**Product**
A battery-powered six-rotor crop sprayer with a 10 litre tank, for small growers and contractors. They treat terraces, wet fields and orchard edges where a tractor can't go and a knapsack is too slow.

**Volume and cost**
- 60 a year.
- Works cost below €5,000 without batteries; all tooling together below €15,000.
- We are a small farm-equipment maker. We cut, machine, bend and weld metal, and buy in castings, extrusions, composites, plastic mouldings, printed parts, coatings and electronics.

**Performance**
- Payload: 10 kg of liquid.
- Loaded hover: 0.18 h, leaving a fifth of the charge.
- Full thrust: at least 1.8 times take-off weight.
- With one motor stopped, enough lift to land loaded.
- Empties the tank in 4 minutes or less.
- Swath of at least 4 m from 1.5 m above the crop.

**Size and mass**
- At most 16 kg with batteries and an empty tank.
- With propellers off, it travels flat on a trailer bed 1.65 m square, under a cover 0.85 m high.

**Must fit**
- The packs our customers already own: 6 cells, 22.2 V, 8 Ah, 170 × 49 × 69 mm, 1.1 kg each.

**Use and environment**
- Lands on rough ground. A sideways drag of 120 N at the ground, fully loaded, must leave nothing bent.
- Works in spray mist and is hosed down at low pressure every day.
- Filled from a can: opening at least 40 mm.
- Batteries changed in the field without tools.
- A blocked strainer can be cleaned with the tank full.

**Design reasoning**

**What has to be lifted, and for how long**

I start from mass. The pieces come to 15.2 kg with batteries, and leads and hoses to about 0.6 kg. At 15.8 kg the machine takes off at 25.8 kg, or 253 N, and each rotor carries 42 N in loaded hover. I put hover power at 3,060 W. The customers' packs go in series pairs, because 44.4 V keeps the hover current down to 69 A. Two pairs hold 710 Wh, and 710 × 0.8 / 3,060 gives 0.186 h. One pair gives about 0.1 h, even on the lighter machine. Three pairs add 2.2 kg and take the machine to 18.0 kg, over the limit. So it has four packs.

The propeller comes next. Hover power rises as the diameter falls, so a 23 inch propeller needs 13% more than a 26 inch one and gives only 0.164 h. A 25 inch one still misses, with 0.179 h. A 28 inch one, with the same gap between tips, needs a ring of 753 mm radius, and its longer arms and blades add about 0.3 kg where the mass limit leaves 0.2. I take 26 × 10 inch on a 702 mm ring. Neighbouring tips pass 42 mm apart, and the frame without propellers measures 1.47 m. That fits the trailer with rigid arms, so I leave out six folding hinges, each of which would sit in an arm's bending load.

Each rotor gives 82 N at 4,300 rpm, where its controller limits the speed, and takes 2.5 N m; hover takes 1.3. The bought motor is rated at 1.8 N m and peaks at 3, so full thrust is for short climbs only. If a motor stops and the one opposite is idled, the other four carry 63 N each at about 1.9 N m. That is a little over the rating, so it is for landing and not for spraying on. Neighbours turn opposite ways, so those four still balance in torque. The drive is direct.

**Motors below the arms**

Motors on top would keep the blades higher, but the fast wake would then strike the arms. Hung below, the blades throw their wake clear of them, and the motor mount's floor, unbroken above the shaft, roofs the upper bearing against wash water. The price is a blade plane only 0.5 m above the ground.

An arm is a 30 × 1 mm tube. At the outer clamp's face the moment is 82 N × 573 mm = 47 N m, and with a section modulus of 639 mm³ that is 74 MPa, where 6061-T6 yields at 240; fatigue at the clamp's edge is to be tested. Carbon tube would save about 60 g an arm, 0.37 kg in all. The mass limit doesn't need it and the cost limit speaks against it, so arms, hub plates and legs are aluminium. A reamed dowel hole at each end, drilled in one jig, keeps the motor plumb.

The hub is two laser-cut 7075 plates, 2 mm thick and 40 mm apart. Each arm lies in two milled clamps at radii of 78 and 124 mm. The outer one takes 82 × 624 / 46 = 1.1 kN, which is why the clamps are metal, with their caps screwed down. Printed nylon blocks close the sides.

**Where tank and packs go**

Liquid that drains away must not shift the balance, so the tank hangs centrally under the hub. Packs on top of the hub would cover the power board and crowd the compass. I put them on a tray between tank and hub, in two stacks of two. Each stack has a buckled strap and hand-pulled plugs. In return, the tank comes out only after the tray.

The tank is rotationally moulded HDPE with a 3 mm wall. A blow mould costs too much for 60 a year, and welded sheet puts long seams under chemical. Both threaded necks are moulded in. The caps are turned from polypropylene bar, since two more moulds would eat the tooling budget. At full thrust the liquid weighs 191 N, or 24 N on each of eight M5 screws. These go into inserts in blind pockets, so no fastening pierces the wall. Rubber bushes in the rails take up the moulding's scatter.

**Legs that carry everything**

Two ladders of 14 mm tube do three jobs: they are the landing gear, they hold the tank rails and tray rails, and they carry pump and flow sensor. A drag of 120 N puts 30 N on each leg, 493 mm below its socket. With 14 × 1.5 mm tube (167 mm³) that is 89 MPa, and the weight on the leaning leg adds up to 13, so I use 7075-T6 for legs and skids. Welding would spoil that temper. The tubes therefore meet in glass-filled nylon tees with pegs that set every position. One half-tee shape serves all ten joints, and 1,200 halves a year justify an injection mould. Two milled bridges join the legs in pairs under the hub, to keep side load out of the thin plate.

**A wide swath from a short boom**

A boom that reaches across 4 m doesn't fit the trailer and hangs in the rotor wash. Instead, four flat-fan nozzles sit on a 303 mm tube under the tank. Two 50° fans are aimed 16° aside and two 40° fans 42° aside, crossing under the machine. The outermost edge leaves at 62° from vertical and passes below the skids. With the skids 1.5 m up it lands 2.8 m out on each side.

Four nozzles at 0.8 L/min empty the tank in 3.1 minutes. At 3 bar that is 16 W of hydraulic power, well inside the bought 60 W diaphragm pump. A hand valve under the tank feeds the pump, shuts, or drains. The strainer sits behind it, so it opens with the tank full.

**Leads and service**

Each string has a 150 A fuse and plugs into the power board from below. Each arm has its own fuse and plug. The arm's power pair runs inside the tube and leaves 180 mm from the centre through its side, where thrust hardly strains the wall. The speed controller sits on top of the arm in the propeller's inflow. The flight controller rides on the hub cover. No lead passes through the cover, so with the controller unplugged it lifts off and leaves the arm plugs free to grip.

The ladders are built first, then joined by bridges and boom. Tank, tray and lower plate follow. Each arm drops on its dowel and is capped before the next. Then come the upper plate, cover, electronics and packs. Propellers go on last, after the motors have been tested.

**Check against the brief**

The machine isn't released until tests have set the flight controller's two safeguards, which are described below the list.

- Payload: 10 kg is met by thrust. The tank holds about 10 litres with nothing to spare; to be tested by filling.
- Loaded hover: open. 710 × 0.8 / 3,060 = 0.186 h is only 3% to spare on an estimated power, and tips 42 mm apart may cost some of it; to be tested.
- Thrust: not shown. 492 / 253 = 1.94 is only 8% over the 1.8 asked, and 82 N is an estimate; to be measured before release.
- One motor stopped: the lift is met, 4 × 82 = 328 N against 253. Those four can't steer heading apart from tilt, so control in that state is to be worked out and tested.
- Emptying: met, 3.1 of 4 minutes.
- Swath: to be tested. The fans reach 5.7 m by geometry, but rotor wash may pull them in or make them uneven.
- Mass: 15.8 kg, in which leads and hoses are an estimate. That leaves only 0.2 kg; to be weighed. If this or the hover time fails, carbon arms are the first step.
- Trailer: met, 1.47 of 1.65 m wide and 749 of 850 mm high.
- Packs: met in size, four of the customers' own. The buyer must still confirm their plugs and discharge rating, assumed as QS8 and 25 C.
- Rough ground: a hard landing on one skid has yet to be calculated for legs and hub.
- Side drag: the legs hold at 102 MPa, or 191 if one skid takes it all, against a yield of about 500; the tees, the tray's screws and the joint to the hub plate are to be tested. The frame will sway visibly, an estimated 15 to 19 mm.
- Hosing down: to be tested. The hub is drained, not sealed, so against water and mist the power board needs a coating. The receiver and other electronics that sit outside the hub without a stated sealing need protection too. Neither is specified yet.
- Filler opening: met, 44 mm against 40.
- Battery change without tools: met.
- Strainer cleaned with the tank full: met.
- Cost: not costed, neither the €5,000 nor the €15,000 for tooling; both need quotes. Aluminium instead of carbon, rigid arms, turned caps and a single tee shape serve it.

The machine has some weak spots. On the ground, one side rotor lifting alone tips the loaded machine from about 48 N (253 × 165 / 867), and the empty one from 29.5. With the skids tied down, I estimate that a lone rotor yields the tray at a screw from 91 N, only a tenth above full thrust. Against both, the flight controller holds all six at idle until each reports its speed, and on the ground stops them all if one runs ahead; how quickly is to be tested. All six controllers at their limit draw 286 A, four times the hover current, and heat the power board's copper about seventeen times as much, so that must stay brief. The flight controller cuts the total back after a set time, to a level that still lands the loaded machine on four rotors; a heating test of the board sets both.

design.py (build123d, millimetres) builds the pieces and their assembly, and ends with product, the parts list, where each made piece names the folder of its shop programs. Its other words: bodies: what moves as one, the first standing still; joins: how the copies of a body hold; joints: a tree, each at 0 in the pose drawn; holds_by: the pair that keeps a setting, or hand, or load; cables: drawn only; order: each copy with the way it comes from, and how far; show: about six seconds of the product at work; carries: the load of its use; yearly: how many are made in a year; spec: the ratings, loads, sizes and flows of such a product; drives: what moves each axis; tools: tool points with their payload; balances: it walks, flies, swims or balances. Part 1 of 3:

FILE: design.py
"""Six-rotor crop sprayer of the 10 litre class, with its motors hanging under the arm tips."""
import functools
import math

from build123d import *


sin, cos, tan = (lambda degrees, f=f: f(math.radians(degrees)) for f in (math.sin, math.cos, math.tan))
ON = (Align.CENTER, Align.CENTER, Align.MIN)
UNDER = (Align.CENTER, Align.CENTER, Align.MAX)
CLEAR = {3: 3.4, 4: 4.5, 5: 5.5}  # clearance holes of metric screws
TAP_DRILL, TAP_RUN_OUT = {3: 2.5, 4: 3.3}, {3: 1, 4: 2}  # a blind thread's drill, and how much deeper it goes
CLINCH_HOLE = 4.2  # seat of a self-clinching M3 nut
DOWEL_FIT = 0.02  # a dowel's seat is reamed so much under, and the hole that it clocks so much over
DRAIN_D, DRAFT = 3, 2
SHEET = 2
THIN_SHEET = 1.5

# Rotors
ARM_ANGLES = [30 + 60 * k for k in range(6)]
ROTOR_R = 702
ARM_Z = 568
BLADE_ANGLES = [29, 64, 42, 5, 120, 153]

# Hub
HUB_R, HUB_FACE, HUB_GAP, HUB_CORNER = 130, 52, 40, 4
HUB_SIDE = HUB_R * cos(30) + HUB_FACE / 2 * sin(30)
HUB_TOP, HUB_BOTTOM = ARM_Z + HUB_GAP / 2 + SHEET, ARM_Z - HUB_GAP / 2 - SHEET
CLAMP_W, CLAMP_T, CLAMP_PITCH, CLAMP_GAP, CLAMP_EDGE = 46, 10, 38, 0.5, 0.5
CLAMP_R = (78, 124)  # inner pair
PLATE_SCREW_PITCH, PLATE_TAP, CLAMP_TAP, CAP_SINK_D, CAP_SINK = 24, 7, 9.5, 6, 3.5
BLOCK_L, BLOCK_T, BLOCK_WALL, PEG_D, PEG_PITCH = 82.5, 7, 2, 3, 60
BLOCK_R = HUB_SIDE - 0.5 - BLOCK_T / 2
GROMMET_D, GROMMET_LIP, GROMMET_WAY_R, THIN_LEAD_D = 12, (2, 1.5), 2, 2.4
RAIL_WAY, SENSOR_WAY, SIGNAL_WAY, PUMP_WAY = (-84, -7), (47, 81), (47, -81), (-47, -81)  # where leads pass the plates
UPPER_WAYS, LOWER_WAYS = [RAIL_WAY, SENSOR_WAY, SIGNAL_WAY], [SENSOR_WAY, SIGNAL_WAY, PUMP_WAY]
HUB_DRAIN_R = 110
HATCH_R, COVER_R, COVER_SCREW_R = 64, 74.5, 70  # the board comes out through the upper plate
COVER_GASKET, COVER_SQUEEZE = 2, 0.6  # closed-cell EPDM sponge, soft enough for the thin cover to press it all round

# Power board
BOARD_R, BOARD_T, BOARD_LIFT, BOARD_HOLE, BOARD_HOLE_R = 62, 2.4, 8, 3.2, 56
BOARD_HOLE_ANGLES = (60, 120, 240, 300)
BOARD_Z = HUB_BOTTOM + SHEET + BOARD_LIFT
SOCKET_R = 52
XT60, XT60_PLUG_H, XT60_PITCH, XT60_HOLE = (8.2, 15.6, 8), 16, 7.2, 4.5  # an XT60 socket's body, its plug, and its pins
QS8, QS8_PLUG_H, QS8_PITCH, QS8_HOLE, QS8_PAIR_L = (13, 26, 16), 28, 13, 6.5, 56  # the same of a QS8, and a mated pair on leads
MAIN_X, MAIN_PLAY = (10, -10), 0.6
MAIN_PADS = [(x, side * QS8_PITCH / 2) for x in MAIN_X for side in (-1, 1)]
PUMP_OUTLET, RAIL_OUTLETS = (-19, -33), [(-48, -8), (-48, 0), (-48, 8)]

# Arms
ARM_D, ARM_WALL, CLAMP_BORE, ARM_BORE = 30, 1, 30.05, 30.1
ARM_ROOT, ARM_PIN, ARM_PIN_L = 68, 4, 8
ESC_R, ESC_L, ESC_W, ESC_H, ESC_LIFT, ESC_TIES = 478, 62, 34, 17, 18, (-20, 20)
SADDLE_W, SADDLE_DROP = 27, 9
TIE_R, TIE_W, TIE_T = 335, 7.6, 1.4
COUPLING_R, COUPLING_ANGLE, COUPLING = 366, 30, (20, 8, 6)
LEAD_HOLE_R, LEAD_HOLE_D, LEAD_SLOPE = 538, 14, 1.2
FEED_HOLE_R, ARM_DRAIN_R = 180, 616  # the power pair leaves the tube at its side, where thrust doesn't strain it
POWER_D, SIGNAL_D, PHASE_D = 4, 2, 3.2
ARM_LEADS = [(POWER_D, -7), (POWER_D, 7), (SIGNAL_D, 18.5)]  # diameter, and angle from the tube's crest
ESC_INLETS, ESC_OUTLETS, ESC_LEAD_Z = (3.6, -3.6, -8), (-4, 0, 4), 5.5

# Motor mount, about the crossing of arm and shaft
MOUNT_IN, MOUNT_OUT, MOUNT_W, MOUNT_UP, MOUNT_DOWN = -32, 35, 50, 20, -22
MOUNT_CORNER, MOUNT_HEEL_W, MOUNT_TAPER = 20, 39, 24
MOUNT_WALL, MOUNT_FLOOR, POCKET_IN, POCKET_CORNER, LID_BOSS_R = 2.5, 3.5, -20, 5.5, 3.5
COLLAR_D, COLLAR_END, TUBE_STOP, TUBE_WAY = 35, -78, -22, 26
LUG_W, LUG_L, LUG_TOP, LUG_BLEND = 14, 14, 27, 6.5
PINCH_X, PINCH_Z = COLLAR_END + LUG_L / 2, 23.5
SLIT_W, SLIT_END = 3, -38
MOUNT_PIN_X, MOUNT_PIN, MOUNT_PIN_L = -27.5, 3, 8  # clocks the motor plumb on its tube
LID_SCREWS, LID_TAP = [(MOUNT_PIN_X, 14), (MOUNT_PIN_X, -14), (2, 21.5), (2, -21.5)], 8
LID_PANEL_X, LID_PANEL, LID_PANEL_DEPTH = 4, (46, 26), 0.5
PILOT_DEPTH, MOUNT_DRAIN_ANGLE = 2.3, 45
PHASE_HOLE_R, PHASE_HOLE_D = 27, 9
BULLET_AT, BULLET_D, BULLET_L, BULLET_PITCH = (-4, 3), 5.5, 20, 6  # the phase plugs under the lid
ARM_END_PLAY = 0.3  # the dowel places the mount, so the tube ends short of the bore's shoulder
ARM_TIP = ROTOR_R + TUBE_STOP - ARM_END_PLAY

# Motor 6215, from its mounting face toward the propeller
BASE_D, BASE_FACE_D, BASE_T, BASE_CONE = 68, 56, 6, 3.5
PILOT_D, PILOT_H, MOTOR_PCD = 26, 2, 35
BASE_HUB_D, STATOR_BORE, STATOR_Z, BASE_H = 43, 30, 11, 29
BEARING_BORE, BEARING_D, BEARING_W, BEARING_RING, BASE_BORE = 10, 22, 6, 13.8, 19  # 6900
BEARING_Z = (2, BASE_H - BEARING_W)
STATOR_D, STATOR_H, SLOTS, POLES = 62, 15, 24, 28
RING_D, RING_BORE, RING_Z, RING_TOP, AIR_GAP = 69.4, 66.4, 7.5, 32, 0.35
BELL_RIM_D, BELL_RIM_Z, BELL_EDGE, BELL_CONE, BELL_BOSS_D, BELL_TOP = 62, 28, 33.5, 38, 32, 43
VENTS, VENT_R, VENT_D = 6, 23.5, 12
SHAFT_COLLAR_D, SHAFT_PRESS, SHAFT_END = 13, 0.04, -0.5
JOURNAL_D, BEARING_SEAT, FLOATING_SEAT = BEARING_BORE + 0.01, BEARING_D - 0.01, BEARING_D + 0.01  # k5, K7 and H7
WAVE_H, CLIP_BORE, CLIP_T = 1, 9.6, 1
LEAD_IN, PILOT_PLAY, GLUE_GAP = 0.4, 0.05, 0.05

# Propeller 26 x 10 inch
PROP_R, PROP_PITCH, PROP_TAIL, PROP_CAMBER = 330, 254, 0.4, 0.035
PROP_HUB_D, PROP_HUB_H, PROP_PILOT, PROP_SCREW_PITCH, PROP_WASHER_D = 32, 9, 8, 22, 32
KEY_ANGLE, KEY_D, KEY_L, KEY_OUT, KEY_HOLE = 60, 3, 8, 3, (3.2, 4)  # only the right hand, right way up, seats on a motor's key
# Radius, leading edge, trailing edge, thickness, share of the full pitch angle
BLADE = [(10, 11, 11, 7, 0), (29, 11.5, 12.5, 7, 0.15), (66, 14.5, 19, 7, 0.72), (99, 17, 30, 6.1, 1), (132, 18, 35, 5.5, 1), (165, 18, 33, 5, 1),
         (198, 17, 29.5, 4.4, 1), (231, 16, 26, 3.8, 1), (264, 14.5, 22, 3.3, 1), (297, 12.5, 18, 2.6, 1), (PROP_R, 8, 13.5, 1.7, 1)]

# Landing gear. A ladder's own axes: x along the skid, y inward, z up its legs from the skid's axis
TUBE_D, TUBE_WALL, LEG_WALL = 14, 1, 1.5  # legs and skids have the thicker wall
SLEEVE_D, SLEEVE_BORE, END_SLEEVE, MID_SLEEVE = 26, 14.1, 75, 114
SKID_L, SKID_Y, SKID_Z = 406, 165, SLEEVE_D / 2
LEG_X, LEAN = 88, 4
RUNG_V, RAIL_V, BAND_V = 90, 254, 354
LEG_V = (HUB_BOTTOM - SKID_Z) / cos(LEAN)
LEG_TOP_Y = SKID_Y - LEG_V * sin(LEAN)
BOOM_X, BOOM_Z, BOOM_L = -28, SKID_Z + RUNG_V * cos(LEAN), 2 * (SKID_Y - RUNG_V * sin(LEAN)) - TUBE_D
BRIDGE_H, BRIDGE_T, BRIDGE_FLAT, BRIDGE_HEEL, BRIDGE_BLEND = 16, 8, 82, 20, 7
BRIDGE_SCREWS, BRIDGE_TAP, BRIDGE_SLOTS, BRIDGE_SLOT_W = (-66, -25, 25, 66), 9.5, [(-46, -35), (-15, 15), (35, 46)], 8
BRIDGE_HOLDS, BRIDGE_HOLD_D = [(x, -BRIDGE_H / 2) for x in (-57, 57)], 5.5  # hold it while its outline is milled
SOCKET_W, SOCKET_DROP, SOCKET_L, SOCKET_BORE, SOCKET_FLOOR, SOCKET_BOLT = 18, 22, 32, 14.25, 6, 15
BRIDGE_ASIDE = (SOCKET_W - BRIDGE_T) / 2  # the web is flush with the sockets' outer face
LEG_FOOT, LEG_END, LEG_BOLT_V = 3.5, LEG_V - SOCKET_DROP - SOCKET_FLOOR, LEG_V - SOCKET_DROP - SOCKET_BOLT
TEE_RUN, TEE_BRANCH, TEE_WALL, TEE_GAP = 29, 26, 2.2, 0.4
TEE_SCREW, TEE_BOSS_D, TEE_BOSS_H, TEE_HOLES = 10.6, 6.6, 8, (3.2, 2.3)
TEE_PEG_AT, TEE_PEG_L, PIN_D, PIN_L, PIN_HOLE = 18, 2.5, 3, 6, 3.1  # pegs and pins place every tee and rail on its tube
CAP_CLAMP_W, CAP_CLAMP_T, CAP_CLAMP_WALL, CAP_CLAMP_EAR, CAP_CLAMP_PITCH, CAP_CLAMP_BLEND = 37, 10, 3.5, 3, 30, 3.2
CAP_CLAMP_GAP = 0.15  # a clamp's ears land before its tube yields
RAIL_X, RAIL_H, RAIL_T = (-108, 128), 20, 8
LEG_TIE_V, LEG_LEADS = 305, (9, -13.5, THIN_LEAD_D, 2.6)  # leads down a leg: first offset, stand-off, diameter, pitch
TANK_SCREWS_X, TANK_GAP = (-61, -35, 35, 61), 3  # the gap to each rail takes up the moulding's scatter
BUSH_D, BUSH_L, BUSH_SQUEEZE, BUSH_SLEEVE = 13, 13, 0.5, (8, 5.3)

# Tray and batteries
TRAY_Z, TRAY_X, TRAY_W, APRON_L, APRON_ANGLE, BEND_R = 348, (-112, 134), 252, 80, 21, 2
BAND_L, BAND_H, BAND_FOOT = 220, 40, 26
TRAY_SCREWS = [(x, y) for x in (-98, 98) for y in (-117, 117)]
TRAY_WINDOWS, TRAY_WINDOW, WINDOW_CORNER = (-62, 4), (50, 100), 10
LIP_W, LIP_L, LIP_X, LIP_PLAY = 20, 10, 55, 2  # lanced tabs that stop the packs
LIP_H, GUARD_WALL, GUARD_H = LIP_L + THIN_SHEET / 2, 1.5, 10
STRAP_SLOT = (26, 4)
FUSE, FUSE_X, FUSE_Y, FUSE_EAR, FUSE_FOOT = (52, 22, 22), 78, 24, 15, 5
FUSE_SCREWS = [(FUSE_X, y + ear) for y in (-FUSE_Y, FUSE_Y) for ear in (-FUSE_EAR, FUSE_EAR)]
PACK_L, PACK_W, PACK_H, PACK_Y, PAD_T = 170, 49, 69, 95, 2
PACK_CORNER, PACK_SEAM_X, PACK_SEAM = 4, -63, 0.8
PACK_Z = TRAY_Z + THIN_SHEET + PAD_T
STRAP_X, STRAP_W, STRAP_T = 12, 20, 1.5
BUCKLE, BUCKLE_BAR, BUCKLE_DOWN = (26, 16), 3.5, 28

# Tank
TANK_WALL, TANK_EDGE = 3, 12
TANK_X, TANK_TOP, TANK_KNEE, TANK_NOSE = (-148, 130), 341, 245, (48, 72)
KEEL_X, KEEL_W, KEEL_Z = (-45, 48), 72, 124
GROOVE_X, GROOVE_Z, GROOVE_R, GROOVE_DEPTH, GROOVE_EDGE = 44, (288, 320), 7, 3.5, 6
SPOUT_AT, SPOUT_TILT, SPOUT_D, SPOUT_L = (-185, 391), 29, 70, 148
SPOUT_EDGE, SPOUT_BLEND, SPOUT_SHOULDER = 6, 6, 7
FILLER_D, FILLER_BORE, NECK_H = 60, 44, 18
OUTLET_X, OUTLET_D, OUTLET_BORE = 10, 45, 28
NECK_EDGE, NECK_ROOT, GASKET_T, GASKET_SQUEEZE, GASKET_SEAT, GASKET_TIGHT = 4, 2, 2, 0.4, 1.2, 0.4
NECK_PITCH, RIDGE_H, RIDGE_TIP, RIDGE_ANGLE, RIDGE_Z, RIDGE_TURNS = 4, 1.6, 1, 60, 4.5, 2  # the necks' moulded threads
CAP_DEPTH, CAP_THREAD, CAP_WALL, CAP_PLAY, CAP_RELIEF, CAP_FLOORS = 17, 11.5, 4, 0.4, 1.4, (6, 9)
CAP_PORTS, PORT_THREADS, PORT_PITCH = (12, 16), (5.5, 8), 1.5  # M12 x 1.5 and M16 x 1.5
INSERT_D, INSERT_TIP_D, INSERT_L, INSERT_THREAD = 10, 8, 10, 9
PROBE_D, PROBE_L, PROBE_HEAD, PROBE_HOLE, PROBE_X, PROBE_UP = 12, 12, 6, 18, -20, 24  # M12 x 1.5
BOSS_FLANGE_D, BOSS_FLANGE, BOSS_H = 26, 2, 7
VALVE_D, VALVE_H, VALVE_DROP, VALVE_REACH, VALVE_PLUG_D, VALVE_BORE, VALVE_TURN = 26, 28, 17, 22, 16, 9, -76
STRAINER_L, BOWL_D, BOWL_L = 52, 24, 38

# Pump plate and spray parts, in a ladder's axes
PLATE_X, PLATE_V, PLATE_CORNER = (-50, 74), (114, 214), 14
PLATE_MID = sum(PLATE_X) / 2
PLATE_EYES, PLATE_EYE = [(PLATE_MID + x, 196) for x in (-34, 34)], (30, 20)
FEET_X, STALK_W, TAB_X, TAB_W, TAB_PLAY = (-52, 48), 14, 18, 18, 0.5
PUMP_L, PUMP_H, PUMP_W, PUMP_V, PUMP_AXIS, PUMP_CAN_D, PUMP_HEAD_L = 123, 76, 52, 170, (27, -17), 42, 46
PUMP_SCREWS = [(x, z) for x in (-54, 54) for z in (-30, 8)]
SUCTION_D, HOSE_D, PORT_L, PORT_DEPTH = 12, 8, 9, 16  # hoses and their push-in ports
PUMP_PORTS, PUMP_PORT_V = [(28, SUCTION_D), (48, HOSE_D)], PUMP_AXIS[1] - PUMP_CAN_D / 2 - PORT_L
METER_X, METER_V, METER_D, METER_PORTS = -52, 150, 30, (-7, 7)
# A boomless cluster: the four fans cross under the tank and lie side by side in the crop
NOZZLE_Y, NOZZLE_AIMS = (-75, -25, 25, 75), (16, 42)
NOZZLE_DROP, NOZZLE_REACH, NOZZLE_PIVOT, NOZZLE_TIP, NOZZLE_TWIST = 17, 14, 28, 20, 10

# On the top plate: middle, size
CONTROLLER = ((0, 0), (56, 40, 13))
SIGNAL_PLUG, SIGNAL_DEPTH, SIGNAL_PITCH, SIGNAL_Z = (9, 7, 4), 4, 10, 6
# The controller's sockets: the way that each looks, and its place along that side
SIGNAL_PORTS = {"rotor 6": (0, -1), "receiver": (0, 0), "rotor 1": (0, 1), "probe": (90, -2), "flow": (90, -1), "rotor 2": (90, 0), "radio": (90, 1), "rotor 3": (90, 2),
                "satellite": (180, -1), "supply 2": (180, 0), "supply 1": (180, 1), "rotor 4": (270, -2), "lamp": (270, -1), "rotor 5": (270, 0), "pump": (270, 1)}
RECEIVER = ((96, 0), (26, 42, 10))
RADIO = ((-47, 81), (26, 46, 9))
LAMP = ((-47, -81), (22, 26, 8))
MAST_X, MAST_D, MAST_BORE, MAST_L, MAST_GRIP = -101, 4, 4.1, 135, 9
FOOT_D, FOOT_TIP_D, FOOT_H = 14, 10, 22
MAST_FLAT, MAST_SET_Z, SET_SCREW_L = 1.5, 17, 4  # flats on the mast and pins in its foot keep the compass's heading
FOOT_PIN_R, FOOT_PIN, FOOT_PIN_L, FOOT_PIN_HOLE = 4.7, 2, 6, 2.3
GNSS_D, GNSS_H = 46, 11


def tapped(d, depth):
    """Blind threads at the present locations."""
    Hole(d / 2, depth)
    Hole(TAP_DRILL[d] / 2, depth + TAP_RUN_OUT[d])


# ---------------------------------------------------------------- propellers

def blade_section(r, lead, trail, thick, share):
    """A cambered aerofoil of the NACA four-digit family, with a round nose and a thin tail."""
    slope, chord, outline = math.tan(share * math.atan2(PROP_PITCH, 2 * math.pi * r)), lead + trail, []
    for angle in range(-90, 91, 10):
        s = 1 - cos(angle)
        y = lead - s * chord
        half = 5 * thick * (0.2969 * s ** 0.5 - 0.126 * s - 0.3516 * s ** 2 + 0.2843 * s ** 3 - 0.1036 * s ** 4) + s * PROP_TAIL / 2
        outline.append(Vector(r, y, y * slope + share * PROP_CAMBER * chord * 4 * s * (1 - s) + math.copysign(half, angle)))
    return Face(Wire([Edge.make_spline(outline, parameters=list(range(len(outline)))), Edge.make_line(outline[-1], outline[0])]))


@functools.cache
def make_propeller_ccw():
    with BuildPart() as p:
        Cylinder(PROP_HUB_D / 2, PROP_HUB_H)
        blade = loft([blade_section(*station) for station in BLADE], mode=Mode.PRIVATE)
        with PolarLocations(0, 2):
            add(blade)
        Hole(PROP_PILOT / 2)
        with GridLocations(PROP_SCREW_PITCH, 0, 2, 1):
            Hole(CLEAR[4] / 2)
        with Locations((0, 0, PROP_HUB_H / 2)):
            with PolarLocations(PROP_SCREW_PITCH / 2, 2, KEY_ANGLE):
                Hole(KEY_HOLE[0] / 2, KEY_HOLE[1])
    return p.part


def make_propeller_cw():
    with BuildPart() as p:
        add(mirror(make_propeller_ccw(), about=Plane.XZ, mode=Mode.PRIVATE))
    return p.part


# ---------------------------------------------------------------- tank

def tank_side(z):
    """Half the tank's width at a height: its sides lean with the rails."""
    return SKID_Y - (z - SKID_Z) * tan(LEAN) - (TUBE_D / 2 + RAIL_T + TANK_GAP) / cos(LEAN)


SPOUT = Plane(origin=(SPOUT_AT[0], 0, SPOUT_AT[1]), x_dir=(0, 1, 0), z_dir=(-sin(SPOUT_TILT), 0, cos(SPOUT_TILT)))
OUTLET = Plane(origin=(OUTLET_X, 0, KEEL_Z), x_dir=(0, 1, 0), z_dir=(0, 0, -1))
CAP_Z = NECK_H + GASKET_T - GASKET_SQUEEZE - CAP_DEPTH  # a tight cap's rim on its neck
CAP_GROOVE_Z = RIDGE_Z - CAP_Z + CAP_PLAY / 2  # the gasket pushes the cap out on to one flank
HOPPER = Vector(0, tank_side(TANK_KNEE) - KEEL_W / 2, TANK_KNEE - KEEL_Z).normalized()
PROBE = Plane(origin=Vector(PROBE_X, KEEL_W / 2, KEEL_Z) + HOPPER * PROBE_UP, x_dir=(1, 0, 0), z_dir=(0, HOPPER.Z, -HOPPER.Y))
LADDERS = [Rot(0, 0, turn) * Pos(0, -SKID_Y, SKID_Z) * Rot(-LEAN, 0, 0) for turn in (0, 180)]
INSERTS = [ladder * Pos(x, TUBE_D / 2 + RAIL_T + TANK_GAP, RAIL_V) * Rot(90, 0, 0) for ladder in LADDERS for x in TANK_SCREWS_X]
TANK_OPENINGS = [(SPOUT.offset(NECK_H), FILLER_BORE), (OUTLET.offset(NECK_H), OUTLET_BORE), (PROBE, PROBE_HOLE)]


def shrunk(points, inset):
    """A polygon with its sides moved in."""
    with BuildSketch(mode=Mode.PRIVATE) as s:
        Polygon(*points, align=None)
        if inset:
            offset(amount=-inset, kind=Kind.INTERSECTION)
    return s.sketch


def neck(half, radii, inset):
    """A spout or neck about z, from half its section; a negative radius rounds a hollow corner."""
    with BuildPart(mode=Mode.PRIVATE) as p:
        with BuildSketch(Plane.XZ) as s:
            add(shrunk(half + [(-r, z) for r, z in half[::-1]], inset))
            split(bisect_by=Plane.YZ)
            for corner, radius in zip(half[1:], radii):
                fillet(s.vertices().sort_by_distance(corner)[0], abs(radius - inset))
        revolve(axis=Axis.Z)
    return p.part


def thread_turn(d):
    """One turn of a neck's ridge or a cap's groove, which reaches out to d."""
    deep = RIDGE_H + LEAD_IN
    half = [(d / 2 - deep, RIDGE_TIP / 2 + deep * tan(RIDGE_ANGLE / 2)), (d / 2, RIDGE_TIP / 2)]
    with BuildPart(mode=Mode.PRIVATE) as p:
        with BuildLine():
            Helix(NECK_PITCH, NECK_PITCH, d / 2)
        with BuildSketch(Plane.XZ):
            Polygon(*half, *[(r, -z) for r, z in half[::-1]], align=None)
        sweep(is_frenet=True)
    return p.part


def insert_seat(inset):
    """The blind pocket of an insert or, with the wall as inset, of the plastic that closes over it."""
    with BuildPart(mode=Mode.PRIVATE) as p:
        with BuildSketch(Plane.XZ) as s:
            Polygon((0, 0), (INSERT_D / 2 + inset, 0), (INSERT_TIP_D / 2 + inset, -INSERT_L - inset), (0, -INSERT_L - inset), align=None)
            fillet(s.vertices().group_by(Axis.Y)[0].sort_by(Axis.X)[-1], LEAD_IN + inset)
        revolve(axis=Axis.Z)
    return p.part


@functools.cache
def tank_body(inset=0):
    """The tank's outside or, with the wall as inset, the room in it."""
    (x0, x1), knee, reach = TANK_X, tank_side(TANK_KNEE), 300
    across = [(KEEL_W / 2, KEEL_Z), (knee, TANK_KNEE), (tank_side(TANK_TOP), TANK_TOP)]
    along = [(KEEL_X[0], KEEL_Z), (KEEL_X[1], KEEL_Z), (x1, TANK_KNEE), (x1, TANK_TOP), (x0, TANK_TOP), (x0, TANK_KNEE)]
    plan = [(reach, knee + TANK_NOSE[1]), (x0 + 2 * TANK_NOSE[0], knee + TANK_NOSE[1]), (x0 - TANK_NOSE[0] / 2, knee - 1.5 * TANK_NOSE[1])]
    with BuildPart() as p:
        extrude(Plane.YZ * shrunk(across + [(-y, z) for y, z in across[::-1]], inset), amount=reach, both=True)
        extrude(Plane.XZ * shrunk(along, inset), amount=reach, both=True, mode=Mode.INTERSECT)
        extrude(shrunk(plan + [(x, -y) for x, y in plan[::-1]], inset), amount=2 * reach, both=True, mode=Mode.INTERSECT)
        fillet(p.edges(), TANK_EDGE - inset)
        spout = [(SPOUT_D / 2, -SPOUT_L), (SPOUT_D / 2, -SPOUT_SHOULDER), (FILLER_D / 2 - RIDGE_H, 0), (FILLER_D / 2 - RIDGE_H, NECK_H)]
        outlet = [(OUTLET_D / 2 - RIDGE_H, z) for z in (-NECK_H, NECK_H)]
        for at, half, radii, blend in ((SPOUT, spout, (SPOUT_EDGE, -NECK_ROOT, NECK_EDGE), SPOUT_BLEND), (OUTLET, outlet, (NECK_EDGE,), NECK_ROOT)):
            body, stub = p.part, at * neck(half, radii, inset)
            add(stub)
            fillet(new_edges(body, stub, combined=p.part), blend + inset)
        for side in (-1, 1):  # two flutes stiffen each side
            low, high = (Vector(0, side * (tank_side(z) + GROOVE_R - GROOVE_DEPTH), z) for z in GROOVE_Z)
            for x in (-GROOVE_X, GROOVE_X):
                middle = Plane((low + high) / 2 + Vector(x, 0, 0), x_dir=high - low, z_dir=(1, 0, 0))
                body = p.part
                with BuildSketch(middle):
                    SlotCenterToCenter((high - low).length, 2 * (GROOVE_R + inset))
                    split(bisect_by=Plane.XZ)
                flute = revolve(axis=Axis(middle.origin, middle.x_dir), mode=Mode.SUBTRACT)
                fillet(new_edges(body, flute, combined=p.part), GROOVE_EDGE - inset)
        seat = insert_seat(inset)
        with Locations(*INSERTS):
            add(seat, mode=Mode.SUBTRACT)
        if not inset:
            for at, d in ((SPOUT, FILLER_D), (OUTLET, OUTLET_D)):
                for k in range(RIDGE_TURNS):
                    add(at.offset(RIDGE_Z + k * NECK_PITCH) * thread_turn(d))
    return p.part


def make_tank():
    with BuildPart() as p:
        add(tank_body())
        add(tank_body(TANK_WALL), mode=Mode.SUBTRACT)
        for at, d in TANK_OPENINGS:
            with Locations(at):
                Cylinder(d / 2, 4 * TANK_WALL, mode=Mode.SUBTRACT)
    return p.part


def cap_bore(neck_d):
    return neck_d - 2 * (RIDGE_H - CAP_PLAY)


def screw_cap(neck_d, port, floor):
    """A knurled cap with its rim on z = 0; its floor has a seat for the gasket and a tapped port."""
    r, top = neck_d / 2, CAP_DEPTH + floor
    core, relief, groove = cap_bore(neck_d) / 2, r + CAP_RELIEF / 2, thread_turn(neck_d + 2 * CAP_PLAY)
    with BuildPart() as p:
        with BuildSketch(Plane.XZ):
            Polygon((relief, 0), (r + CAP_WALL - 0.5, 0), (r + CAP_WALL, 0.5), (r + CAP_WALL, top - 2), (r + CAP_WALL - 2, top), (port / 2, top), (port / 2, CAP_DEPTH),
                    (core, CAP_DEPTH), (core, CAP_DEPTH - GASKET_SEAT), (relief, CAP_DEPTH - GASKET_SEAT), (relief, CAP_THREAD), (core, CAP_THREAD), (core, relief - core), align=None)
        revolve(axis=Axis.Z)
        for k in range(-1, RIDGE_TURNS + 1):
            add(Pos(0, 0, CAP_GROOVE_Z + k * NECK_PITCH) * groove, mode=Mode.SUBTRACT)
    return p.part


def make_filler_cap():
    return screw_cap(FILLER_D, CAP_PORTS[0], CAP_FLOORS[0])


def make_outlet_cap():
    return screw_cap(OUTLET_D, CAP_PORTS[1], CAP_FLOORS[1])


def ring(outside, bore, height):
    with BuildPart() as p:
        with BuildSketch():
            Circle(outside / 2)
            Circle(bore / 2, mode=Mode.SUBTRACT)
        extrude(amount=height)
    return p.part


def make_filler_gasket():
    return ring(cap_bore(FILLER_D) + GASKET_TIGHT, FILLER_BORE, GASKET_T)


def make_outlet_gasket():
    return ring(cap_bore(OUTLET_D) + GASKET_TIGHT, OUTLET_BORE, GASKET_T)


# ---------------------------------------------------------------- hub

def turned(x, y, angle):
    return x * cos(angle) - y * sin(angle), x * sin(angle) + y * cos(angle)


SIDE_ANGLES = [a - 30 for a in ARM_ANGLES]
CLAMP_BOLTS, PLATE_SCREWS = ([(r, side * pitch / 2) for r in CLAMP_R for side in (-1, 1)] for pitch in (CLAMP_PITCH, PLATE_SCREW_PITCH))
BRIDGE_HOLES = [(side * (LEG_X + BRIDGE_ASIDE), y) for side in (-1, 1) for y in BRIDGE_SCREWS]
FOOT_PINS = [(0, -FOOT_PIN_R), (0, FOOT_PIN_R)]
COVER_SCREWS = [turned(COVER_SCREW_R, 0, a) for a in SIDE_ANGLES]
BOARD_HOLES = [turned(BOARD_HOLE_R, 0, a) for a in BOARD_HOLE_ANGLES]


def hub_outline():
    """What both plates share: the outline, and the holes of clamps and side blocks."""
    with BuildSketch() as s:
        Polygon(*[turned(HUB_R, y, a) for a in ARM_ANGLES for y in (-HUB_FACE / 2, HUB_FACE / 2)], align=None)
        fillet(s.vertices(), HUB_CORNER)
        with Locations(*[turned(*at, a) for a in ARM_ANGLES for at in PLATE_SCREWS]):
            Circle(CLEAR[3] / 2, mode=Mode.SUBTRACT)
        with Locations(*[turned(BLOCK_R, y, a) for a in SIDE_ANGLES for y in (-PEG_PITCH / 2, PEG_PITCH / 2)]):
            Circle(CLEAR[3] / 2, mode=Mode.SUBTRACT)
    return s.sketch


def make_lower_plate():
    with BuildPart() as p:
        with BuildSketch():
            add(hub_outline())
            for places, d in ((BRIDGE_HOLES, CLEAR[4]), (BOARD_HOLES, CLEAR[3]), (LOWER_WAYS, GROMMET_D)):
                with Locations(*places):
                    Circle(d / 2, mode=Mode.SUBTRACT)
            with PolarLocations(HUB_DRAIN_R, 6):
                Circle(DRAIN_D / 2, mode=Mode.SUBTRACT)
            with Locations(*[(x, 0) for x in MAIN_X]):
                RectangleRounded(QS8[0] + MAIN_PLAY, QS8[1] + MAIN_PLAY, MAIN_PLAY, mode=Mode.SUBTRACT)
        extrude(amount=SHEET)
    return p.part


def make_upper_plate():
    with BuildPart() as p:
        with BuildSketch():
            add(hub_outline())
            Circle(HATCH_R, mode=Mode.SUBTRACT)
            for places, d in ((COVER_SCREWS, CLINCH_HOLE), (UPPER_WAYS, GROMMET_D)):
                with Locations(*places):
                    Circle(d / 2, mode=Mode.SUBTRACT)
            with Locations((MAST_X, 0)):
                Circle(CLEAR[4] / 2, mode=Mode.SUBTRACT)
                with Locations(*FOOT_PINS):
                    Circle(FOOT_PIN_HOLE / 2, mode=Mode.SUBTRACT)
        extrude(amount=SHEET)
    return p.part


def cover_outline():
    with BuildSketch() as s:
        Circle(COVER_R)
        with Locations(*COVER_SCREWS):
            Circle(CLEAR[3] / 2, mode=Mode.SUBTRACT)
    return s.sketch


def make_hub_cover():
    """Closes the hatch and carries the flight controller. No lead passes it, so it lifts off before the arms' plugs are pulled."""
    with BuildPart() as p:
        extrude(cover_outline(), amount=THIN_SHEET)
    return p.part


def make_cover_gasket():
    with BuildPart() as p:
        with BuildSketch():
            add(cover_outline())
            Circle(HATCH_R, mode=Mode.SUBTRACT)
        extrude(amount=COVER_GASKET)
    return p.part


def arm_clamp_section():
    with BuildSketch() as s:
        with Locations((0, CLAMP_GAP / 2)):
            Rectangle(CLAMP_W, (HUB_GAP - CLAMP_GAP) / 2, align=(Align.CENTER, Align.MIN))
        chamfer(s.vertices().group_by(Axis.Y)[-1], CLAMP_EDGE)
        Circle(CLAMP_BORE / 2, mode=Mode.SUBTRACT)
    return s.sketch


CROWN = Plane.ZX.offset(HUB_GAP / 2)


def clamp_half():
    """Half a clamp, with the arm along z and the threads of a plate's screws in its crown."""
    with BuildPart() as p:
        extrude(arm_clamp_section(), amount=CLAMP_T / 2, both=True)
        with Locations(CROWN):
            with GridLocations(0, PLATE_SCREW_PITCH, 1, 2):
                tapped(3, PLATE_TAP)
    return p.part


def make_arm_clamp():
    """The lower half: it is screwed to its plate first, and seats the dowel that clocks the arm."""
    with BuildPart() as p:
        add(clamp_half())
        with Locations(CROWN):
            Hole((ARM_PIN - DOWEL_FIT) / 2)
        with Locations(Plane.XZ.offset(-CLAMP_GAP / 2)):
            with GridLocations(CLAMP_PITCH, 0, 2, 1):
                tapped(3, CLAMP_TAP)
    return p.part


def make_arm_cap():
    with BuildPart() as p:
        add(clamp_half())
        with Locations(CROWN):
            with GridLocations(0, CLAMP_PITCH, 1, 2):
                CounterBoreHole(CLEAR[3] / 2, CAP_SINK_D / 2, CAP_SINK)
    return p.part


def make_side_block():
    """Closes the hub between two arms; its face looks along +x."""
    with BuildPart() as p:
        Box(BLOCK_T, BLOCK_L, HUB_GAP)
        with BuildSketch(Plane.YZ.offset(-BLOCK_T / 2)):  # pockets behind the face
            with GridLocations(BLOCK_L / 3 - BLOCK_WALL / 3, 0, 3, 1):
                RectangleRounded((BLOCK_L - 4 * BLOCK_WALL) / 3, HUB_GAP - 3 * BLOCK_WALL, 3)
        extrude(amount=BLOCK_T - BLOCK_WALL, mode=Mode.SUBTRACT)
        with GridLocations(0, PEG_PITCH, 1, 2):
            Cylinder(PEG_D / 2, HUB_GAP + 2 * SHEET)
        ends = p.edges().group_by(Axis.Z)
        chamfer(ends[0] + ends[-1], LEAD_IN)
    return p.part


def make_power_board():
    with BuildPart() as p:
        with BuildSketch():
            Circle(BOARD_R)
            with Locations(*BOARD_HOLES):
                Circle(BOARD_HOLE / 2, mode=Mode.SUBTRACT)
            with Locations(*[turned(SOCKET_R, side * XT60_PITCH / 2, a) for a in ARM_ANGLES for side in (-1, 1)]):
                Circle(XT60_HOLE / 2, mode=Mode.SUBTRACT)
            with Locations(*MAIN_PADS):
                Circle(QS8_HOLE / 2, mode=Mode.SUBTRACT)
        extrude(amount=BOARD_T)
    return p.part


def make_mast_foot():
    r, waist = FOOT_D / 2, FOOT_TIP_D / 2
    with BuildPart() as p:
        with BuildSketch(Plane.XZ):
            Polygon((2, 0), (r, 0), (r, FOOT_H / 2), (waist, FOOT_H - 0.5), (waist - 0.5, FOOT_H), (MAST_BORE / 2, FOOT_H), (MAST_BORE / 2, FOOT_H - MAST_GRIP),
                    (1.65, FOOT_H - MAST_GRIP), (1.65, MAST_GRIP), (2, MAST_GRIP), align=None)
        revolve(axis=Axis.Z)
        with Locations(*FOOT_PINS):
            Cylinder((FOOT_PIN - DOWEL_FIT) / 2, FOOT_PIN_L - SHEET + 1, align=ON, mode=Mode.SUBTRACT)
        with Locations(Plane.YZ.shift_origin((0, 0, MAST_SET_Z))):
            Cylinder(1.5, r, align=ON, mode=Mode.SUBTRACT)
    return p.part


def pad(length, width):
    with BuildPart() as p:
        with BuildSketch():
            RectangleRounded(length, width, 4)
        extrude(amount=PAD_T)
    return p.part


def make_controller_pad():
    return pad(*CONTROLLER[1][:2])


def make_pack_pad():
    return pad(PACK_L, PACK_W)


# ---------------------------------------------------------------- arms

# Holes in an arm's wall: place along it, the way that it looks, diameter
ARM_HOLES = [(CLAMP_R[0], (0, 0, -1), ARM_PIN + DOWEL_FIT), (ROTOR_R + MOUNT_PIN_X, (0, 0, 1), MOUNT_PIN + DOWEL_FIT),
             (FEED_HOLE_R, (0, 1, 0), LEAD_HOLE_D), (LEAD_HOLE_R, (0, 0, 1), LEAD_HOLE_D), (ARM_DRAIN_R, (0, 0, -1), DRAIN_D)]


def make_arm():
    """Along x, with the hub's centre at the origin."""
    with BuildPart() as p:
        with BuildSketch(Plane.YZ.offset(ARM_ROOT)):
            Circle(ARM_D / 2)
            Circle(ARM_D / 2 - ARM_WALL, mode=Mode.SUBTRACT)
        extrude(amount=ARM_TIP - ARM_ROOT)
        for x, looks, d in ARM_HOLES:
            with Locations(Plane((x, 0, 0), z_dir=looks)):
                Cylinder(d / 2, ARM_D, align=ON, mode=Mode.SUBTRACT)
    return p.part


def make_saddle():
    """Seats a speed controller on the tube, whose axis is x."""
    with BuildPart() as p:
        with BuildSketch(Plane.YZ):
            with Locations((0, ESC_LIFT)):
                Rectangle(SADDLE_W, SADDLE_DROP, align=(Align.CENTER, Align.MAX))
            Circle(ARM_D / 2, mode=Mode.SUBTRACT)
        extrude(amount=ESC_L / 2, both=True)
    return p.part


def mount_outline():
    with BuildSketch() as s:
        half = [(MOUNT_OUT, MOUNT_W / 2), (MOUNT_IN + MOUNT_TAPER, MOUNT_W / 2), (MOUNT_IN, MOUNT_HEEL_W / 2)]
        Polygon(*half, *[(x, -y) for x, y in half[::-1]], align=None)
        fillet(s.vertices().group_by(Axis.X)[-1], MOUNT_CORNER)
    return s.sketch


def mount_pocket():
    with BuildSketch() as s:
        offset(mount_outline(), amount=-MOUNT_WALL)
        split(bisect_by=Plane.YZ.offset(POCKET_IN))
        fillet(s.vertices().group_by(Axis.X)[0], POCKET_CORNER)
        with Locations(*LID_SCREWS[2:]):
            Circle(LID_BOSS_R, mode=Mode.SUBTRACT)
        fillet([v for v in s.vertices() if abs(v.X - LID_SCREWS[2][0]) < LID_BOSS_R and abs(v.Y) > MOUNT_W / 2 - MOUNT_WALL - 0.01], POCKET_CORNER)
    return s.sketch


def collar_section():
    with BuildSketch() as s:
        Circle(COLLAR_D / 2)
        Rectangle(LUG_W, LUG_TOP, align=(Align.CENTER, Align.MIN))
        fillet([v for v in s.vertices() if 0 < v.Y < COLLAR_D / 2], LUG_BLEND)
    return s.sketch


MOTOR_SCREWS = [turned(MOTOR_PCD / 2, 0, 45 + 90 * k) for k in range(4)]
# The pocket drains through its two outer corners, level with its floor
MOUNT_DRAINS = [Plane((MOUNT_OUT - MOUNT_CORNER, side * (MOUNT_W / 2 - MOUNT_CORNER), MOUNT_DOWN + MOUNT_FLOOR + DRAIN_D / 2 + 0.1),
                      z_dir=(*turned(1, 0, side * MOUNT_DRAIN_ANGLE), 0)).offset(MOUNT_CORNER) for side in (-1, 1)]


def make_motor_mount():
    end = Plane.YZ.offset(COLLAR_END)
    with BuildPart() as p:
        extrude(end * collar_section(), amount=MOUNT_IN - COLLAR_END, dir=(1, 0, 0))
        with Locations((COLLAR_END + LUG_L, 0, MOUNT_UP)):
            Box(-COLLAR_END, MOUNT_W, LUG_TOP, align=(Align.MIN, Align.CENTER, Align.MIN), mode=Mode.SUBTRACT)
        extrude(Plane.XY.offset(MOUNT_DOWN) * mount_outline(), amount=MOUNT_UP - MOUNT_DOWN, dir=(0, 0, 1))
        extrude(Plane.XY.offset(MOUNT_DOWN + MOUNT_FLOOR) * mount_pocket(), amount=MOUNT_UP - MOUNT_DOWN, dir=(0, 0, 1), mode=Mode.SUBTRACT)
        with Locations(end):  # the tube's seat, and the leads' way on into the pocket
            Cylinder(ARM_BORE / 2, TUBE_STOP - COLLAR_END, align=ON, mode=Mode.SUBTRACT)
            Cylinder(TUBE_WAY / 2, POCKET_IN + 1 - COLLAR_END, align=ON, mode=Mode.SUBTRACT)
            Cone(ARM_BORE / 2 + LEAD_IN, ARM_BORE / 2, LEAD_IN, align=ON, mode=Mode.SUBTRACT)
        with BuildSketch():  # the slit that the pinch screw draws shut
            SlotCenterPoint((COLLAR_END, 0), (SLIT_END, 0), SLIT_W)
        extrude(amount=LUG_TOP, mode=Mode.SUBTRACT)
        with Locations(Plane((PINCH_X, 0, PINCH_Z), z_dir=(0, 1, 0))):
            Cylinder(CLEAR[3] / 2, LUG_W, align=ON, mode=Mode.SUBTRACT)
            Cylinder(1.5, LUG_W, align=UNDER, mode=Mode.SUBTRACT)
        with Locations(Plane.XY.offset(MOUNT_UP)):
            with Locations(*LID_SCREWS):
                tapped(3, LID_TAP)
            with Locations((MOUNT_PIN_X, 0)):
                Hole((MOUNT_PIN - DOWEL_FIT) / 2, MOUNT_PIN_L)
        with Locations(Plane.XY.offset(MOUNT_DOWN)):
            Cylinder((PILOT_D + PILOT_PLAY) / 2, PILOT_DEPTH, align=ON, mode=Mode.SUBTRACT)  # blind, so that the floor roofs the motor's bearing
            for places, d in ((MOTOR_SCREWS, CLEAR[4]), ([(PHASE_HOLE_R, 0)], PHASE_HOLE_D)):
                with Locations(*places):
                    Cylinder(d / 2, MOUNT_FLOOR, align=ON, mode=Mode.SUBTRACT)
        with Locations(*MOUNT_DRAINS):
            Hole(DRAIN_D / 2, MOUNT_WALL + 1)
    return p.part


def lid_panel():
    with BuildSketch() as s:
        with Locations((LID_PANEL_X, 0)):
            SlotOverall(*LID_PANEL)
    return s.sketch


def make_mount_lid():
    with BuildPart() as p:
        with BuildSketch():
            add(mount_outline())
            with Locations(*LID_SCREWS):
                Circle(CLEAR[3] / 2, mode=Mode.SUBTRACT)
        extrude(amount=THIN_SHEET)
        extrude(Plane.XY.offset(THIN_SHEET) * lid_panel(), amount=LID_PANEL_DEPTH, dir=(0, 0, -1), mode=Mode.SUBTRACT)
    return p.part


# ---------------------------------------------------------------- motors

def revolved(points):
    with BuildPart() as p:
        with BuildSketch(Plane.XZ):
            Polygon(*points, align=None)
        revolve(axis=Axis.Z)
    return p.part


def make_motor_base():
    """The front bearing takes the thrust; the rear one floats, and a wave washer preloads the pair."""
    seat, loose, c, front, rear = BEARING_SEAT / 2, FLOATING_SEAT / 2, LEAD_IN, BEARING_Z[1], BEARING_Z[0] + BEARING_W + WAVE_H
    with BuildPart() as p:
        with BuildSketch(Plane.XZ):
            Polygon((loose + c, -PILOT_H), (PILOT_D / 2 - c, -PILOT_H), (PILOT_D / 2, c - PILOT_H), (PILOT_D / 2, 0), (BASE_FACE_D / 2, 0), (BASE_D / 2, BASE_CONE), (BASE_D / 2, BASE_T),
                    (BASE_HUB_D / 2, BASE_T), (BASE_HUB_D / 2, STATOR_Z), ((STATOR_BORE - GLUE_GAP) / 2, STATOR_Z), ((STATOR_BORE - GLUE_GAP) / 2, BASE_H - c), ((STATOR_BORE - GLUE_GAP) / 2 - c, BASE_H),
                    (seat + c, BASE_H), (seat, BASE_H - c), (seat, front), (BASE_BORE / 2, front), (BASE_BORE / 2, rear), (loose, rear), (loose, c - PILOT_H), align=None)
        revolve(axis=Axis.Z)
        with Locations(*MOTOR_SCREWS):
            Hole(2)
        with PolarLocations(PHASE_HOLE_R, VENTS):  # cooling air passes five, the phase leads the first
            Hole(PHASE_HOLE_D / 2)
    return p.part


def make_bell():
    bore, c = BEARING_BORE / 2, LEAD_IN
    with BuildPart() as p:
        with BuildSketch(Plane.XZ):
            Polygon((bore + c, RING_TOP), (BELL_RIM_D / 2, RING_TOP), (BELL_RIM_D / 2, BELL_RIM_Z), (RING_BORE / 2 - c, BELL_RIM_Z), ((RING_BORE - GLUE_GAP) / 2, BELL_RIM_Z + c), ((RING_BORE - GLUE_GAP) / 2, RING_TOP),
                    (RING_D / 2, RING_TOP), (RING_D / 2, BELL_EDGE), (BELL_BOSS_D / 2, BELL_CONE), (BELL_BOSS_D / 2, BELL_TOP), (bore, BELL_TOP), (bore, RING_TOP + c), align=None)
        revolve(axis=Axis.Z)
        with PolarLocations(VENT_R, VENTS, 30):
            Hole(VENT_D / 2)
        with GridLocations(PROP_SCREW_PITCH, 0, 2, 1):
            Hole(2)
        with Locations(*[(*turned(PROP_SCREW_PITCH / 2, 0, hand * KEY_ANGLE), BELL_TOP) for hand in (-1, 1)]):  # the key's seat for each hand
            Hole((KEY_D - DOWEL_FIT) / 2, KEY_L - KEY_OUT)
    return p.part


def make_shaft():
    z0, z1, clip = SHAFT_END, BELL_TOP + PROP_HUB_H - 1, BEARING_Z[0] - CLIP_T
    r, seat, pilot, c = JOURNAL_D / 2, (BEARING_BORE + SHAFT_PRESS) / 2, (PROP_PILOT - PILOT_PLAY) / 2, LEAD_IN
    with BuildPart() as p:
        with BuildSketch(Plane.XZ):
            Polygon((0, z0), (r - c, z0), (r, z0 + c), (r, clip), (CLIP_BORE / 2, clip), (CLIP_BORE / 2, BEARING_Z[0]), (r, BEARING_Z[0]),
                    (r, BASE_H), (SHAFT_COLLAR_D / 2, BASE_H), (SHAFT_COLLAR_D / 2, RING_TOP), (seat, RING_TOP), (seat, BELL_TOP - 2 * c), (seat - c, BELL_TOP - c),
                    (pilot, BELL_TOP - c), (pilot, z1 - c), (pilot - c, z1), (0, z1), align=None)
        revolve(axis=Axis.Z)
    return p.part


def make_stator():
    yoke, shoe, tooth, coil, overhang = 19.5, 1.4, 2.6, (7.2, 5), 2.4
    with BuildPart() as p:
        with BuildSketch(Plane.XY.offset(STATOR_Z)):
            Circle(STATOR_D / 2)
            Circle(STATOR_D / 2 - shoe, mode=Mode.SUBTRACT)
            with PolarLocations(STATOR_D / 2, SLOTS, 180 / SLOTS):
                Rectangle(4 * shoe, 1.8, mode=Mode.SUBTRACT)
            with PolarLocations(yoke - 1, SLOTS):
                Rectangle(STATOR_D / 2 - shoe / 2 - yoke + 1, tooth, align=(Align.MIN, Align.CENTER))
            Circle(yoke)
            Circle(STATOR_BORE / 2, mode=Mode.SUBTRACT)
        extrude(amount=STATOR_H)
        with Locations((0, 0, STATOR_Z + STATOR_H / 2)):
            with PolarLocations(BASE_HUB_D / 2 + 0.5 + coil[0] / 2, SLOTS):
                Box(*coil, STATOR_H + 2 * overhang)
    return p.part


def make_magnet_ring():
    with BuildPart() as p:
        with BuildSketch(Plane.XY.offset(STATOR_Z)):  # magnets
            Circle(RING_BORE / 2)
            Circle(STATOR_D / 2 + AIR_GAP, mode=Mode.SUBTRACT)
            with PolarLocations(RING_BORE / 2, POLES):
                Rectangle(RING_BORE - STATOR_D + 1, 1.2, mode=Mode.SUBTRACT)
        extrude(amount=STATOR_H)
        with BuildSketch(Plane.XY.offset(RING_Z)):
            Circle(RING_D / 2)
            Circle(RING_BORE / 2, mode=Mode.SUBTRACT)
        extrude(amount=RING_TOP - RING_Z)
    return p.part


def make_propeller_washer():
    with BuildPart() as p:
        with BuildSketch():
            Circle(PROP_WASHER_D / 2)
            Circle(PROP_PILOT / 2, mode=Mode.SUBTRACT)
            with GridLocations(PROP_SCREW_PITCH, 0, 2, 1):
                Circle(CLEAR[4] / 2, mode=Mode.SUBTRACT)
        extrude(amount=SHEET)
    return p.part


# ---------------------------------------------------------------- landing gear

RUNG_L = 2 * LEG_X - TUBE_D
END_PEG = TEE_PEG_AT - TUBE_D / 2  # from the end of a tee's branch tube
# Cross holes of the tubes, which lie along z: place, and angle from y
LEG_HOLES = [(TEE_PEG_AT, 0), (RUNG_V, 0)]
SKID_HOLES = [(SKID_L / 2 + x, 0) for x in (-LEG_X, LEG_X)]
RUNG_HOLES = [(END_PEG, 0), (RUNG_L - END_PEG, 0), *[(RUNG_L / 2 + x, 90 + LEAN) for x in (-BOOM_X, BOOM_X)]]  # one rung suits both ladders
BOOM_HOLES = [(END_PEG, 0), (BOOM_L - END_PEG, 0)]

def pegged_tube(wall, length, holes):
    with BuildPart() as p:
        add(ring(TUBE_D, TUBE_D - 2 * wall, length))
        with Locations(*[Plane((0, 0, z), z_dir=(*turned(0, 1, angle), 0)) for z, angle in holes]):
            Hole(PIN_HOLE / 2)
    return p.part


def make_leg():
    """Along z from the skid's axis. Its foot is notched to bed on the skid."""
    with BuildPart() as p:
        add(pegged_tube(LEG_WALL, LEG_END, LEG_HOLES))
        split(bisect_by=Plane.XY.offset(LEG_FOOT))
        with Locations(Plane.YZ):
            Hole(TUBE_D / 2, TUBE_D)
        with Locations(*[Plane((0, -TUBE_D / 2, v), z_dir=(0, -1, 0)) for v in (RAIL_V, BAND_V)]):
            Hole(PIN_HOLE / 2, TUBE_D / 2)
        with Locations(Plane.YZ.shift_origin((0, 0, LEG_BOLT_V))):
            Hole(CLEAR[3] / 2)
    return p.part


def make_skid():
    return pegged_tube(LEG_WALL, SKID_L, SKID_HOLES)


def make_rung():
    return pegged_tube(TUBE_WALL, RUNG_L, RUNG_HOLES)


def make_boom():
    return pegged_tube(TUBE_WALL, BOOM_L, BOOM_HOLES)


def make_end_sleeve():
    return ring(SLEEVE_D, SLEEVE_BORE, END_SLEEVE)


def make_middle_sleeve():
    return ring(SLEEVE_D, SLEEVE_BORE, MID_SLEEVE)


def on_socket(out, down, side=1):
    """A point of a bridge's section: so far outside the leg's axis, and so far down it from the socket's top."""
    x, y = turned(out, -SOCKET_DROP - down, LEAN)
    return side * (LEG_TOP_Y + x), y


def both_sides(half):
    return half + [(-x, y) for x, y in half[::-1]]


BRIDGE_KNEE, BRIDGE_ARMPIT = (BRIDGE_FLAT - BRIDGE_H / 4, -BRIDGE_H), on_socket(-SOCKET_W / 2, BRIDGE_HEEL)
BRIDGE_MOUTHS = [Plane((*on_socket(0, SOCKET_L, side), 0), z_dir=(side * sin(LEAN), -cos(LEAN), 0)) for side in (-1, 1)]
BRIDGE_BOLTS = [on_socket(0, SOCKET_BOLT, side) for side in (-1, 1)]


def bridge_section():
    w = SOCKET_W / 2
    with BuildSketch() as s:
        Polygon(*both_sides([BRIDGE_KNEE, BRIDGE_ARMPIT, on_socket(-w, SOCKET_L), on_socket(w, SOCKET_L), on_socket(w, 0), on_socket(-w, 0), (BRIDGE_FLAT, 0)]), align=None)
        hollow = both_sides([BRIDGE_KNEE, BRIDGE_ARMPIT, on_socket(-w, 0)])
        fillet([s.vertices().sort_by_distance(corner)[0] for corner in hollow], BRIDGE_BLEND)
    return s.sketch


def bridge_waist():
    """Between the sockets, where the bridge is thinned to its web."""
    with BuildSketch() as s:
        Polygon(*both_sides([on_socket(-SOCKET_W / 2, SOCKET_L + BRIDGE_H), on_socket(-SOCKET_W / 2, -SOCKET_DROP - BRIDGE_H)]), align=None)
    return s.sketch


def make_leg_bridge():
    """Joins a near and a far leg under the hub, so that their side loads stay out of the plate. Its top is y = 0."""
    with BuildPart() as p:
        extrude(bridge_section(), amount=SOCKET_W / 2, both=True)
        extrude(Plane.XY.offset(BRIDGE_T - SOCKET_W / 2) * bridge_waist(), amount=SOCKET_W, dir=(0, 0, 1), mode=Mode.SUBTRACT)
        with BuildSketch():
            for a, b in BRIDGE_SLOTS:
                SlotCenterPoint(((a + b) / 2, -BRIDGE_H / 2), (b, -BRIDGE_H / 2), BRIDGE_SLOT_W)
            with Locations(*BRIDGE_HOLDS):
                Circle(BRIDGE_HOLD_D / 2)
        extrude(amount=SOCKET_W, both=True, mode=Mode.SUBTRACT)
        with Locations(*[Plane.ZX.shift_origin((x, 0, -BRIDGE_ASIDE)) for x in BRIDGE_SCREWS]):
            tapped(4, BRIDGE_TAP)
        with Locations(*BRIDGE_MOUTHS):
            CounterSinkHole(SOCKET_BORE / 2, SOCKET_BORE / 2 + LEAD_IN, SOCKET_L - SOCKET_FLOOR, 90)
        with Locations(*BRIDGE_BOLTS):
            Hole(CLEAR[3] / 2)
    return p.part


def tee_body():
    """The outside of half a tee: the run lies along x, the branch along +y, the joint face just above z = 0."""
    r = TUBE_D / 2 + TEE_WALL
    lean = r * tan(DRAFT)
    with BuildPart() as p:
        with BuildSketch():
            Polygon((-TEE_RUN / 2, 0), (TEE_RUN / 2, 0), (TEE_RUN / 2, r), (-TEE_RUN / 2, r), align=None)
        revolve(axis=Axis.X)
        with BuildSketch():
            Polygon((0, 0), (r - 0.2, 0), (r - 0.2, TEE_BRANCH), (0, TEE_BRANCH), align=None)
        revolve(axis=Axis.Y)
        with BuildSketch():
            with Locations((-TEE_SCREW, TEE_SCREW), (TEE_SCREW, TEE_SCREW)):
                Circle(TEE_BOSS_D / 2)
        extrude(amount=TEE_BOSS_H, taper=DRAFT / 2)
        with BuildSketch(Plane.XY.offset(TEE_GAP / 2)):  # draft on the three ends
            with Locations((0, TEE_BRANCH)):
                Rectangle(TEE_RUN, TEE_BRANCH + 2 * (r + lean), align=(Align.CENTER, Align.MAX))
        extrude(amount=r + 1, taper=DRAFT, mode=Mode.INTERSECT)
    return p.part


def tee_seats(beyond=1):
    with BuildPart() as p:
        Cylinder(TUBE_D / 2, TEE_RUN + 2 * beyond, rotation=(0, 90, 0))
        with Locations(Plane.ZX):
            Cylinder(TUBE_D / 2 + 0.01, TEE_BRANCH + beyond, align=ON)
    return p.part


def make_tee_half():
    """One boss passes a screw and the other takes one, so that two halves make a tee."""
    with BuildPart() as p:
        add(tee_body())
        add(tee_seats(), mode=Mode.SUBTRACT)
        with BuildSketch(Plane.XY.offset(TUBE_D / 2 + LEAD_IN)):  # a peg into each tube
            with Locations((0, 0), (0, TEE_PEG_AT)):
                Circle(PIN_D / 2)
        extrude(amount=-LEAD_IN - TEE_PEG_L, taper=DRAFT / 2)
        for side, d in zip((1, -1), TEE_HOLES):
            with Locations((side * TEE_SCREW, TEE_SCREW)):
                Hole(d / 2)
    return p.part


def tube_clamp_section():
    r, base = TUBE_D / 2, CAP_CLAMP_GAP - TUBE_D / 2
    with BuildSketch() as s:
        with Locations((0, base)):
            Rectangle(CAP_CLAMP_W, CAP_CLAMP_EAR - base, align=(Align.CENTER, Align.MIN))
        with BuildSketch(mode=Mode.PRIVATE) as crown:
            Circle(r + CAP_CLAMP_WALL)
            split(bisect_by=Plane.ZX)
        add(crown.sketch)
        fillet([v for v in s.vertices() if abs(v.Y - CAP_CLAMP_EAR) < 0.01 and abs(v.X) < CAP_CLAMP_W / 2 - 1], CAP_CLAMP_BLEND)
        with Locations((0, -r)):
            SlotCenterToCenter(2 * r, 2 * r, rotation=90, mode=Mode.SUBTRACT)
    return s.sketch


def make_tube_clamp():
    """Draws a tube, along z, against a flat face at -y. On a leg, a pin in its crown carries the rail's load."""
    with BuildPart() as p:
        extrude(tube_clamp_section(), amount=CAP_CLAMP_T / 2, both=True)
        with Locations(Plane.ZX.offset(CAP_CLAMP_EAR)):
            Hole((PIN_D - DOWEL_FIT) / 2)
            with GridLocations(0, CAP_CLAMP_PITCH, 1, 2):
                Hole(CLEAR[3] / 2)
    return p.part


CLAMP_SCREWS_X = [x + side * CAP_CLAMP_PITCH / 2 for x in (-LEG_X, LEG_X) for side in (-1, 1)]


def make_tank_rail():
    """Its outer face, which lies on the legs, is z = 0."""
    with BuildPart() as p:
        with Locations((RAIL_X[0], 0)):
            Box(RAIL_X[1] - RAIL_X[0], RAIL_H, RAIL_T, align=(Align.MIN, Align.CENTER, Align.MAX))
        with Locations((TAB_X, 0)):  # seat of the tab of pump plate or sensor bracket
            Box(TAB_W + TAB_PLAY, RAIL_H, SHEET, align=UNDER, mode=Mode.SUBTRACT)
            Hole(2)
        with Locations(*[(x, 0) for x in CLAMP_SCREWS_X]):
            Hole(1.5)
        with Locations(*[(x, 0) for x in TANK_SCREWS_X]):
            CounterSinkHole(BUSH_D / 2, BUSH_D / 2 + LEAD_IN, RAIL_T, 90)
    return p.part


# ---------------------------------------------------------------- sheet pieces

def bent_section(corner, ends, thickness):
    """A strip with one bend: corner and ends lie on its outer face, and the metal to the left on the way from the first end."""
    a, b = (Vector(*corner) - Vector(*ends[0])).normalized(), (Vector(*ends[1]) - Vector(*corner)).normalized()
    na, nb = (Vector(-v.Y, v.X) * thickness for v in (a, b))
    inner = Vector(*corner) + (na + nb) / (1 + a.dot(b))
    with BuildSketch() as s:
        Polygon(ends[0], corner, ends[1], Vector(*ends[1]) + nb, inner, Vector(*ends[0]) + na, align=None)
        fillet(s.vertices().sort_by_distance(corner)[0], BEND_R + thickness)
        fillet(s.vertices().sort_by_distance(inner)[0], BEND_R)
    return s.sketch


BAND_Y = SKID_Y - (TRAY_Z - SHEET - SKID_Z) * tan(LEAN) - TUBE_D / 2 / cos(LEAN)  # the tray rail's outer corner
BAND_HOLES_UP = BAND_V - (TRAY_Z - SHEET - SKID_Z) / cos(LEAN) - TUBE_D / 2 * tan(LEAN)
BAND_FOOT_HOLES = [(x, BAND_Y - y) for x, y in TRAY_SCREWS if y > 0]


def make_tray_rail():
    """An angle along x with its outer corner on the axis; the foot points to +y."""
    upright = Plane((0, 0, 0), x_dir=(1, 0, 0), z_dir=(0, -cos(LEAN), sin(LEAN)))
    with BuildPart() as p:
        extrude(Plane.YZ * bent_section((0, 0), [(BAND_H * sin(LEAN), BAND_H * cos(LEAN)), (BAND_FOOT, 0)], SHEET), amount=BAND_L / 2, both=True)
        with Locations(upright):
            with Locations(*[(x, BAND_HOLES_UP) for x in CLAMP_SCREWS_X]):
                Hole(CLINCH_HOLE / 2, 2 * SHEET)
        with Locations(*BAND_FOOT_HOLES):
            Hole(CLINCH_HOLE / 2, 2 * SHEET)
    return p.part


STRAP_SLOT_Y = PACK_Y - PACK_W / 2 - STRAP_T / 2
STRAP_SLOTS = [(STRAP_X, side * STRAP_SLOT_Y) for side in (-1, 1)]
